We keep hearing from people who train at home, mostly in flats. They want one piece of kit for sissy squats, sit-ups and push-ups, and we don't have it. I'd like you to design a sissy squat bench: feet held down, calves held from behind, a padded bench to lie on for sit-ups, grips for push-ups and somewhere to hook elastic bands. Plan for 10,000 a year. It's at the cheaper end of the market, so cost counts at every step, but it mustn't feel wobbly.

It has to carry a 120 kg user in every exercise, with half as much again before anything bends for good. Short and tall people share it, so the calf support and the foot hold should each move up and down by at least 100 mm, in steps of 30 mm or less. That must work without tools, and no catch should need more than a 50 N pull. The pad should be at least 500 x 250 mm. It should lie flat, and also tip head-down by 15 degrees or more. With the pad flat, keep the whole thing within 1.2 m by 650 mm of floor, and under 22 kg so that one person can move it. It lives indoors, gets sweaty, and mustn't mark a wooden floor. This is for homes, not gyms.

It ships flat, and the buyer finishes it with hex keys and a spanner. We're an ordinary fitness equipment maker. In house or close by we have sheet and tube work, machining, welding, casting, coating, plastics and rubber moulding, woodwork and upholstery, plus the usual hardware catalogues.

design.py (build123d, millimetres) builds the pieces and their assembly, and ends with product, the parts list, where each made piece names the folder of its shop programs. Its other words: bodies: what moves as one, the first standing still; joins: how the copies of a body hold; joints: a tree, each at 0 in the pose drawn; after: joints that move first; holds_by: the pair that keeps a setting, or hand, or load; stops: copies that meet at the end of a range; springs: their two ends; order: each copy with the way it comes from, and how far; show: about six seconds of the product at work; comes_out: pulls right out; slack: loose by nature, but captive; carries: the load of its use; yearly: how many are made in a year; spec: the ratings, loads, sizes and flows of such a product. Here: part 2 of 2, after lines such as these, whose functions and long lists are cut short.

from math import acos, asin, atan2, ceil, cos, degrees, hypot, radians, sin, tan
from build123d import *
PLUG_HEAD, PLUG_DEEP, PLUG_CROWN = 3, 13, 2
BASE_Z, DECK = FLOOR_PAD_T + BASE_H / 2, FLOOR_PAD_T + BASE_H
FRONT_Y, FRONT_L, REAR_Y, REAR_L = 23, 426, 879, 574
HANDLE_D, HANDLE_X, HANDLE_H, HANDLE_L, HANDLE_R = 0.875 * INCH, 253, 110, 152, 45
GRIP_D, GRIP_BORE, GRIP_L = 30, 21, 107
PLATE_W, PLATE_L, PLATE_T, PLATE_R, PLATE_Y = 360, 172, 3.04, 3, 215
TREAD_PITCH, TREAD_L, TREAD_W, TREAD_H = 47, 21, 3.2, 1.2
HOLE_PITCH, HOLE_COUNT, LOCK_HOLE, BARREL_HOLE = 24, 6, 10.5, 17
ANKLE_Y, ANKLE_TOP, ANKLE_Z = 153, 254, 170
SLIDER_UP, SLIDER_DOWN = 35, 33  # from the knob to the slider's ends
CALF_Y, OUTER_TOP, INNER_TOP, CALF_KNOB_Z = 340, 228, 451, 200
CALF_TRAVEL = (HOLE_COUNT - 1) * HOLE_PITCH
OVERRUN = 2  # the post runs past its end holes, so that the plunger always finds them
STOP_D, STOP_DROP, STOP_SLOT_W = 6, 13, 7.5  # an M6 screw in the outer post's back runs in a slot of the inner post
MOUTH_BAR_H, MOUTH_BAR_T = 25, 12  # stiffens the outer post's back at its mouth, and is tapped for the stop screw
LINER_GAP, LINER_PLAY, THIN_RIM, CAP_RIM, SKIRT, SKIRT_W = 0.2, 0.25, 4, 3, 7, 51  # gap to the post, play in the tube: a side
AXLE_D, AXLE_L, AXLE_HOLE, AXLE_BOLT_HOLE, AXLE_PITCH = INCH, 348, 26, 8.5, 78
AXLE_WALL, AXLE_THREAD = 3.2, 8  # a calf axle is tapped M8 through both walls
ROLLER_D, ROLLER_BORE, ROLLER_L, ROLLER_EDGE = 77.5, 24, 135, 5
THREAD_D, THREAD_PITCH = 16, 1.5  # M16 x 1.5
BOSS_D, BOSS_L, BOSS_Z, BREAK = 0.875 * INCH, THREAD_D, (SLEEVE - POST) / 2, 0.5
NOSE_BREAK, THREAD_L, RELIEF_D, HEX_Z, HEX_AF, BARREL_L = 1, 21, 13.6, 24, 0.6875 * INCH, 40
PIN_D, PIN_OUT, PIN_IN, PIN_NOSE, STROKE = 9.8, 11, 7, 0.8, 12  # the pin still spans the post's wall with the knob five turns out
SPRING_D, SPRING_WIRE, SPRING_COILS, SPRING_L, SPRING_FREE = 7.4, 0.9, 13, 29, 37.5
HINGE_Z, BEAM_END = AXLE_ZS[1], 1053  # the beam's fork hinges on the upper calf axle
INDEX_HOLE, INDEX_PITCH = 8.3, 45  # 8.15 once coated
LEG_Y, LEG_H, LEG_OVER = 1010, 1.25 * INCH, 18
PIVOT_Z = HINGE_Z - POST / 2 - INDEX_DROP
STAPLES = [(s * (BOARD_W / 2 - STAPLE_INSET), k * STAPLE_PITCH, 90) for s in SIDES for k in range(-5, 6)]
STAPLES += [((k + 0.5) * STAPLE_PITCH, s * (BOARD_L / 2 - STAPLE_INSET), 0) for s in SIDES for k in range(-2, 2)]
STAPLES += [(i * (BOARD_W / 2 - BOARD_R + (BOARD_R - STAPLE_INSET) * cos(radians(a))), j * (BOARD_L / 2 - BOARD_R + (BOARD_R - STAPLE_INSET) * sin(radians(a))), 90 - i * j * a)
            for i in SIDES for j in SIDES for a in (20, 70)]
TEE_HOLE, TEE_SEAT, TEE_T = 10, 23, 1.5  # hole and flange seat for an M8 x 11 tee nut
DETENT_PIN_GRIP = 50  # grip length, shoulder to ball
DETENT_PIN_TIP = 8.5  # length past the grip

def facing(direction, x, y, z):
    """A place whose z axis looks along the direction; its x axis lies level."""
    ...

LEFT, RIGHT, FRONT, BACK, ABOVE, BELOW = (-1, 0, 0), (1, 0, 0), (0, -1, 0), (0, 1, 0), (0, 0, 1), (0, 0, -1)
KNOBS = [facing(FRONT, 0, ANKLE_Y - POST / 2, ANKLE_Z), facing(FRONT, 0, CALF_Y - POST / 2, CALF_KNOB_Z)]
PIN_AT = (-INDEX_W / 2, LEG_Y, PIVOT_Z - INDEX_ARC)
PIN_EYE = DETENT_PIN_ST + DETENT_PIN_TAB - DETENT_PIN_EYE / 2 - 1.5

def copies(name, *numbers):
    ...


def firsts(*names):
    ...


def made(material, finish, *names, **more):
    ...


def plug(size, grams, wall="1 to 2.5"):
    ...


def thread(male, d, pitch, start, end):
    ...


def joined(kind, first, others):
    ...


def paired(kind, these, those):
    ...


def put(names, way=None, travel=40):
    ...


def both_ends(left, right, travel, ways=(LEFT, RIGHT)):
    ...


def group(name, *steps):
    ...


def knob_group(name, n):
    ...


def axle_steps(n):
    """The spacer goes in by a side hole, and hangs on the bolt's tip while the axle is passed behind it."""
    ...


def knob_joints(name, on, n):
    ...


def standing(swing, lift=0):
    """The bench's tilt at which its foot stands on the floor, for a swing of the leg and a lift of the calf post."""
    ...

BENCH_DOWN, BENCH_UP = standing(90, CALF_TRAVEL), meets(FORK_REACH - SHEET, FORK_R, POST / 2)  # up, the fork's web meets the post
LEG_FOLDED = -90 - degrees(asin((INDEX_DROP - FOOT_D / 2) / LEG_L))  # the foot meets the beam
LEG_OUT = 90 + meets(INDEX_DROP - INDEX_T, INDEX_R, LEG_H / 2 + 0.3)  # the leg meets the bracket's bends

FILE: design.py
ANKLE_DOWN = DECK + PLATE_T + TREAD_H + ROLLER_D / 2 - ANKLE_Z  # the rollers lie on the footplate
ANKLE_UP = ANKLE_TOP + PLUG_HEAD + SLIDER_DOWN + THIN_RIM - ANKLE_Z  # the slider leaves the post
UNSCREWED = 360 * ceil((BOSS_Z + BOSS_L) / THREAD_PITCH)  # the barrel leaves the boss

PIN_DRAWN = DETENT_PIN_GRIP + DETENT_PIN_TIP + 2
POWDER, PLASTIC, FOAM, VINYL = "#1b1b1b paint", "#1c1c1c plastic", "#202020 foam", "#242322 leather"
FASTENERS = {"Saddle bolt": "ISO7380 M8x70", "Axle bolt": "ISO7380 M8x40", "Plate screw": "ISO7380 M8x25", "Pad screw": "ISO7380 M8x20",
             "Washer": "ISO7089 M8", "Lock nut": "ISO7040 M8", "Stop screw": "ISO7380 M6x25"}
ZINC_STEEL = {"material": "zinc steel", "finish": "zinc steel"}
RING_PIN = {"bought": "detent pin 8 x 50 with ring, hardened stainless, 60 kN double shear", "material": "stainless steel 420", "finish": "stainless steel"}

product = {
    "name": "Sissy squat bench",
    "yearly": 10000,
    "pieces": {
        **made("structural steel S355", POWDER, "Spine", "Ankle post", "Outer post", "Inner post", "Slider", "Ankle axle", "Handle",
               "Beam", "Leg", "Band ring", "Saddle", "Fork", "Pad strap", "Index bracket"),
        **made("structural steel S355", POWDER, "Calf axle",
               threads=[{"male": False, "d": AXLE_THREAD, "pitch": 1.25, "from": [0, -AXLE_D / 2, 0], "to": [0, AXLE_D / 2, 0]}]),
        **made("mild steel S235", POWDER, "Front stabiliser", "Rear stabiliser", "Brace", "Bearer", "Foot tube", "Tread plate"),
        **made("structural steel S355", POWDER, "Mouth bar", threads=thread(False, STOP_D, 1, 0, MOUTH_BAR_T)),
        **made("PP", PLASTIC, "Top liner", "Bottom liner"),
        **made("PA6", PLASTIC, "Knob grip", "Hinge bush", "Guide bush", "Post glide"),
        **made("mild steel S235", POWDER, "Knob boss", threads=thread(False, THREAD_D, THREAD_PITCH, 0, BOSS_L)),
        **made("free-cutting steel 11SMnPb30", "zinc steel", "Knob barrel", threads=thread(True, THREAD_D, THREAD_PITCH, 0, THREAD_L)),
        **made("cold-heading steel C10C", "zinc steel", "Knob plunger"),
        **made("spring steel", "blackened steel", "Knob spring"),
        **made("sintered steel", "blackened steel", "Axle spacer"),
        **made("TPE", PLASTIC, "Foot cap"),
        **made("rubber", "black rubber", "Floor pad", "Bearer pad"),
        **made("foam", FOAM, "Roller", "Handle grip", "Cushion"),  # NBR foam, and polyurethane for the cushion
        **made("plywood", "plywood", "Board"),
        **made("leather", VINYL, "Cover top", "Cover band"),
        **made("fabric", "black fabric", "Backing"),
        "Base plug": plug("47.6 x 28.6", 7), "Bearer plug": plug("28.6 x 22.2", 3.5), "Post plug": plug("38.1 x 38.1", 7),
        "Axle plug": plug("dia. 25.4", 2.5, "2.5 to 4"), "Handle plug": plug("dia. 22.2", 2.2),
        **{name: {"bought": size, "finish": "zinc steel"} for name, size in FASTENERS.items()},
        "Pivot bolt": {"bought": "shoulder screw 10 x 50, M8, ISO 7379, 12.9", "material": "alloy steel 12.9", "finish": "zinc steel", "grams": 45,
                       "threads": thread(True, 8, 1.25, -2.8, -13)},
        "Pivot washer": {"bought": "small washer M10, ISO 7092, 10.5 x 18 x 1.6", **ZINC_STEEL, "grams": 2.1},
        "Spring washer": {"bought": "spring lock washer M8, DIN 127 B, 8.1 x 14.8 x 2", **ZINC_STEEL, "grams": 1.6},
        "Stop washer": {"bought": "spring lock washer M6, DIN 127 B, 6.1 x 11.8 x 1.6", **ZINC_STEEL, "grams": 0.9},

        "Rivet nut": {"bought": "blind rivet nut M8, reduced head, sheet 0.5-3, steel", **ZINC_STEEL, "grams": 5.3, "threads": thread(False, 8, 1.25, -8.4, -16.4)},
        "Tee nut": {"bought": "drive-in tee nut M8 x 11, ribbed barrel, steel", "material": "mild steel", "finish": "zinc steel", "grams": 6.1,
                    "threads": thread(False, 8, 1.25, -9.5, TEE_T)},
        "Staple": {"bought": "staple 80/8, crown 12.8 x leg 8, upholstery", **ZINC_STEEL, "grams": 0.13},
        "Ring pin": {**RING_PIN, "grams": 27}, "Pull ring": {**RING_PIN, "grams": 1.5},
    },
    "bodies": {
        "frame": ["Spine-1"],
        "ankle slider": firsts("Slider", "Top liner", "Bottom liner", "Ankle axle", "Knob boss") + copies("Roller", 1, 2) + copies("Axle plug", 1, 2),
        "ankle barrel": firsts("Knob barrel", "Knob spring"),
        "ankle knob": firsts("Knob plunger", "Knob grip"),
        "calf post": firsts("Inner post", "Post glide") + ["Post plug-2"] + copies("Calf axle", 1, 2) + copies("Roller", 3, 4, 5, 6)
                     + copies("Axle plug", 3, 4, 5, 6) + copies("Axle spacer", 1, 2) + copies("Axle bolt", 1, 2) + copies("Washer", 12, 13) + copies("Spring washer", 7, 8),
        "calf barrel": ["Knob barrel-2", "Knob spring-2"],
        "calf knob": ["Knob plunger-2", "Knob grip-2"],
        "bench": firsts("Beam", "Fork", "Index bracket", "Board", "Cushion", "Backing", "Cover top", "Pivot bolt", "Pivot washer") + copies("Hinge bush", 1, 2)
                 + ["Post plug-3", "Lock nut-5"] + copies("Cover band", 1, 2) + copies("Pad strap", 1, 2) + copies("Tee nut", 1, 2, 3, 4) + copies("Pad screw", 1, 2, 3, 4)
                 + copies("Washer", 5, 8, 9, 10, 11) + copies("Spring washer", 3, 4, 5, 6) + copies("Staple", *range(1, len(STAPLES) + 1)),
        "leg": firsts("Leg", "Foot tube") + copies("Foot cap", 1, 2),
        "ring pin": ["Ring pin-1"],
        "pull ring": ["Pull ring-1"],
    },

    "joins": [
        # MIG welds
        *joined("weld", "Spine-1", copies("Saddle", 1, 2) + firsts("Ankle post", "Outer post", "Brace")),
        *joined("weld", "Outer post-1", ["Brace-1", "Knob boss-2", "Mouth bar-1"]),
        *joined("weld", "Saddle-1", copies("Band ring", 1, 2)),
        *joined("weld", "Rear stabiliser-1", copies("Handle", 1, 2)),
        *joined("weld", "Tread plate-1", copies("Bearer", 1, 2)),
        *joined("weld", "Slider-1", firsts("Ankle axle", "Knob boss")),
        *joined("weld", "Beam-1", firsts("Fork", "Index bracket") + copies("Pad strap", 1, 2)),
        ["Leg-1", "Foot tube-1", "weld"],
        # Set, snapped, pressed, glued and sewn once the steel is coated
        *joined("crimp", "Spine-1", copies("Rivet nut", 1, 2)),
        *joined("snap", "Slider-1", firsts("Top liner", "Bottom liner")),
        ["Inner post-1", "Post glide-1", "snap"],
        *joined("press", "Front stabiliser-1", copies("Base plug", 1, 2)), *joined("press", "Rear stabiliser-1", copies("Base plug", 3, 4)),
        *joined("glue", "Front stabiliser-1", copies("Floor pad", 1, 2)), *joined("glue", "Rear stabiliser-1", copies("Floor pad", 3, 4)),
        *paired("press", copies("Bearer", 1, 1, 2, 2), copies("Bearer plug", 1, 2, 3, 4)),
        *paired("glue", copies("Bearer", 1, 2), copies("Bearer pad", 1, 2)),
        *paired("press", firsts("Ankle post", "Inner post", "Beam"), copies("Post plug", 1, 2, 3)),
        # Grips, rollers and foot caps are stretched on and hold by their own tension: a press fit
        *[j for part in ("Handle grip", "Handle plug") for j in paired("press", copies("Handle", 1, 2), copies(part, 1, 2))],
        *[j for part in ("Roller", "Axle plug") for j in paired("press", copies("Ankle axle", 1, 1) + copies("Calf axle", 1, 1, 2, 2), copies(part, *range(1, 7)))],
        *joined("press", "Foot tube-1", copies("Foot cap", 1, 2)),
        *paired("press", copies("Knob plunger", 1, 2), copies("Knob grip", 1, 2)),
        *joined("press", "Board-1", copies("Tee nut", 1, 2, 3, 4)), ["Board-1", "Cushion-1", "glue"],
        *joined("press", "Fork-1", copies("Hinge bush", 1, 2)),
        *joined("sew", "Cover top-1", copies("Cover band", 1, 2)), ["Cover band-1", "Cover band-2", "sew"],
    ],

    "joints": [
        {"name": "ankle height", "type": "slide", "on": "frame", "moves": "ankle slider", "at": [0, ANKLE_Y, ANKLE_Z], "axis": ABOVE, "range": [ANKLE_DOWN, ANKLE_UP],
         "comes_out": True, "after": {"ankle clamp": 360, "ankle pull": STROKE}, "holds_by": ["Knob plunger-1", "Ankle post-1"]},
        *knob_joints("ankle", "ankle slider", 1),
        {"name": "calf height", "type": "slide", "on": "frame", "moves": "calf post", "at": [0, CALF_Y, CALF_KNOB_Z], "axis": ABOVE, "range": [-OVERRUN, CALF_TRAVEL + OVERRUN],
         "after": {"calf clamp": 360, "calf pull": STROKE, "bench tilt": 10}, "holds_by": ["Knob plunger-2", "Inner post-1"]},
        *knob_joints("calf", "frame", 2),
        # The bench is lifted by hand and falls back until its foot stands on the floor
        {"name": "bench tilt", "type": "hinge", "on": "calf post", "moves": "bench", "at": [0, CALF_Y, HINGE_Z], "axis": RIGHT, "range": [BENCH_DOWN, BENCH_UP],
         "after": {"calf clamp": 360, "calf pull": STROKE, "calf height": CALF_TRAVEL, "pin": PIN_DRAWN, "leg swing": 90}, "holds_by": "hand"},
        {"name": "leg swing", "type": "hinge", "on": "bench", "moves": "leg", "at": [0, LEG_Y, PIVOT_Z], "axis": RIGHT, "range": [LEG_FOLDED, LEG_OUT],
         "after": {"pin": PIN_DRAWN, "bench tilt": 10}, "holds_by": ["Ring pin-1", "Index bracket-1"]},
        {"name": "pin", "type": "slide", "on": "leg", "moves": "ring pin", "at": PIN_AT, "axis": LEFT, "range": [0, PIN_DRAWN], "comes_out": True},
        {"name": "ring swing", "type": "hinge", "on": "ring pin", "moves": "pull ring", "at": (facing(LEFT, *PIN_AT) * Pos(0, 0, PIN_EYE)).position, "axis": BACK,
         "range": [0, 180], "slack": True},
    ],
    "stops": [
        {"joint": "ankle pull", "at": STROKE, "between": ["Knob plunger-1", "Knob barrel-1"]},
        {"joint": "calf pull", "at": STROKE, "between": ["Knob plunger-2", "Knob barrel-2"]},
        {"joint": "calf height", "at": -OVERRUN, "between": ["Post glide-1", "Spine-1"]},
        {"joint": "calf height", "at": CALF_TRAVEL + OVERRUN, "between": ["Inner post-1", "Stop screw-1"]},
        {"joint": "bench tilt", "at": BENCH_UP, "between": ["Fork-1", "Inner post-1"]},
    ],
    "springs": [{"copy": f"Knob spring-{n}", "from": [f"{name} knob", (p * Pos(0, 0, PIN_IN)).position], "to": [f"{name} barrel", (p * Pos(0, 0, PIN_IN + SPRING_L)).position]}
                for n, name, p in zip((1, 2), ("ankle", "calf"), KNOBS)],
    "order": [
        put("Spine-1"), put("Saddle-1", FRONT), put("Saddle-2", BACK), put("Band ring-1", (-1, 0, 1)), put("Band ring-2", (1, 0, 1)),
        put("Outer post-1", ABOVE), put("Knob boss-2", FRONT), put("Mouth bar-1", BACK), put("Brace-1", (0, 1, 1)), put("Ankle post-1", ABOVE),
        put(copies("Rivet nut", 1, 2) + ["Post plug-1"], ABOVE),
        group("front foot", put("Front stabiliser-1"), *both_ends("Base plug-1", "Base plug-2", 20), put(copies("Floor pad", 1, 2), BELOW)),
        group("rear foot", put("Rear stabiliser-1"), put(copies("Handle", 1, 2), ABOVE), *both_ends("Base plug-3", "Base plug-4", 20),
              put(copies("Floor pad", 3, 4), BELOW), put(copies("Handle grip", 1, 2), FRONT, 120), put(copies("Handle plug", 1, 2), FRONT)),
        put("@front foot", BELOW), put("@rear foot", BELOW),
        *both_ends(copies("Saddle bolt", 1, 2), copies("Saddle bolt", 3, 4), 75, (FRONT, BACK)),
        *both_ends(copies("Washer", 1, 2), copies("Washer", 3, 4), 20, (BACK, FRONT)),
        *both_ends(copies("Lock nut", 1, 2), copies("Lock nut", 3, 4), 20, (BACK, FRONT)),
        group("footplate", put("Tread plate-1"), put(copies("Bearer", 1, 2), BELOW),
              *both_ends(copies("Bearer plug", 1, 3), copies("Bearer plug", 2, 4), 20, (FRONT, BACK)), put(copies("Bearer pad", 1, 2), BELOW)),
        {"put": ["@footplate"], "path": [[0, 0, 100], [0, -2.5, 0], [0, 0, 170]]},  # round the calf knob's boss
        put(copies("Washer", 6, 7), ABOVE), put(copies("Spring washer", 1, 2), ABOVE), put(copies("Plate screw", 1, 2), ABOVE),
        group("slider", put("Slider-1"), put("Knob boss-1", FRONT), put("Ankle axle-1", BACK), put("Top liner-1", ABOVE), put("Bottom liner-1", BELOW),
              *both_ends("Axle plug-1", "Axle plug-2", 20), *both_ends("Roller-1", "Roller-2", 140)),
        put("@slider", ABOVE, 130),
        knob_group("ankle pull knob", 1), put("@ankle pull knob", FRONT, 40),
        group("post", put("Inner post-1"), put("Post glide-1", BELOW), put("Post plug-2", ABOVE)),
        put("@post", ABOVE, 200), put("Guide bush-1", ABOVE, 260), put("Stop washer-1", BACK), put("Stop screw-1", BACK),
        knob_group("calf pull knob", 2), put("@calf pull knob", FRONT, 40),
        *axle_steps(1),
        group("cover", put("Cover top-1"), put("Cover band-1", BELOW), put("Cover band-2", BELOW)),
        group("pad", put("Board-1"), put(copies("Tee nut", 1, 2, 3, 4), ABOVE), put("Cushion-1", ABOVE), put("Backing-1", BELOW),
              put("@cover", ABOVE, 50), put(copies("Staple", *range(1, len(STAPLES) + 1)), BELOW)),
        group("leg", put("Foot tube-1"), put("Leg-1", ABOVE), *both_ends("Foot cap-1", "Foot cap-2", 40)),
        group("bench", put("Beam-1"), put("Fork-1", FRONT), put("Index bracket-1", BELOW), put(copies("Pad strap", 1, 2), ABOVE), put("Post plug-3", BACK),
              *both_ends("Hinge bush-1", "Hinge bush-2", 10, (RIGHT, LEFT)),
              put("@leg", BELOW, 60), put("Pivot washer-1", LEFT), put("Pivot bolt-1", LEFT, 70), put("Washer-5", RIGHT), put("Lock nut-5", RIGHT),
              put(firsts("Ring pin", "Pull ring"), LEFT, 60)),
        put("@bench", BACK, 60), *axle_steps(2),
        put("@pad", ABOVE), put(copies("Washer", 8, 9, 10, 11), BELOW), put(copies("Spring washer", 3, 4, 5, 6), BELOW), put(copies("Pad screw", 1, 2, 3, 4), BELOW),
        *both_ends(copies("Axle plug", 3, 5), copies("Axle plug", 4, 6), 20), *both_ends(copies("Roller", 3, 5), copies("Roller", 4, 6), 140),
    ],
    "show": [
        {"move": {"pin": PIN_DRAWN}, "seconds": 0.4},
        {"move": {"leg swing": INDEX_PITCH}, "seconds": 0.5},
        {"move": {"pin": 0, "bench tilt": standing(INDEX_PITCH)}, "seconds": 0.4},
        {"move": {"ankle clamp": 360, "calf clamp": 360}, "seconds": 0.6},
        {"move": {"ankle pull": STROKE, "calf pull": STROKE}, "seconds": 0.4},
        *[{"move": {"ankle height": -share * 3 * HOLE_PITCH, "calf height": share * CALF_TRAVEL,
                    "bench tilt": standing(INDEX_PITCH, share * CALF_TRAVEL)}, "seconds": 0.7, "steady": True} for share in (0.5, 1)],
        {"move": {"ankle pull": 0, "calf pull": 0}, "seconds": 0.3},
        {"move": {"ankle clamp": 0, "calf clamp": 0}, "seconds": 0.6},
        {"move": {"pin": PIN_DRAWN}, "seconds": 0.5},
        {"move": {"leg swing": 90}, "seconds": 0.5},
        {"move": {"pin": 0, "bench tilt": BENCH_DOWN}, "seconds": 0.6},
    ],
    "carries": [{"on": ["Cover top-1"], "newtons": 1200}, {"on": ["Tread plate-1"], "newtons": 1200}],
    "spec": {
        "size": [1070, 580, 460], "grams": 18500,
        "loads": [
            {"on": "Calf axle-2", "newtons": 1900, "way": BACK}, {"on": "Ankle axle-1", "newtons": 1900, "way": FRONT},
            {"on": "Handle-1", "newtons": 600, "way": BELOW, "at": [-HANDLE_X, REAR_Y - HANDLE_L + GRIP_L / 2, DECK + HANDLE_H]},
        ],
    },
}
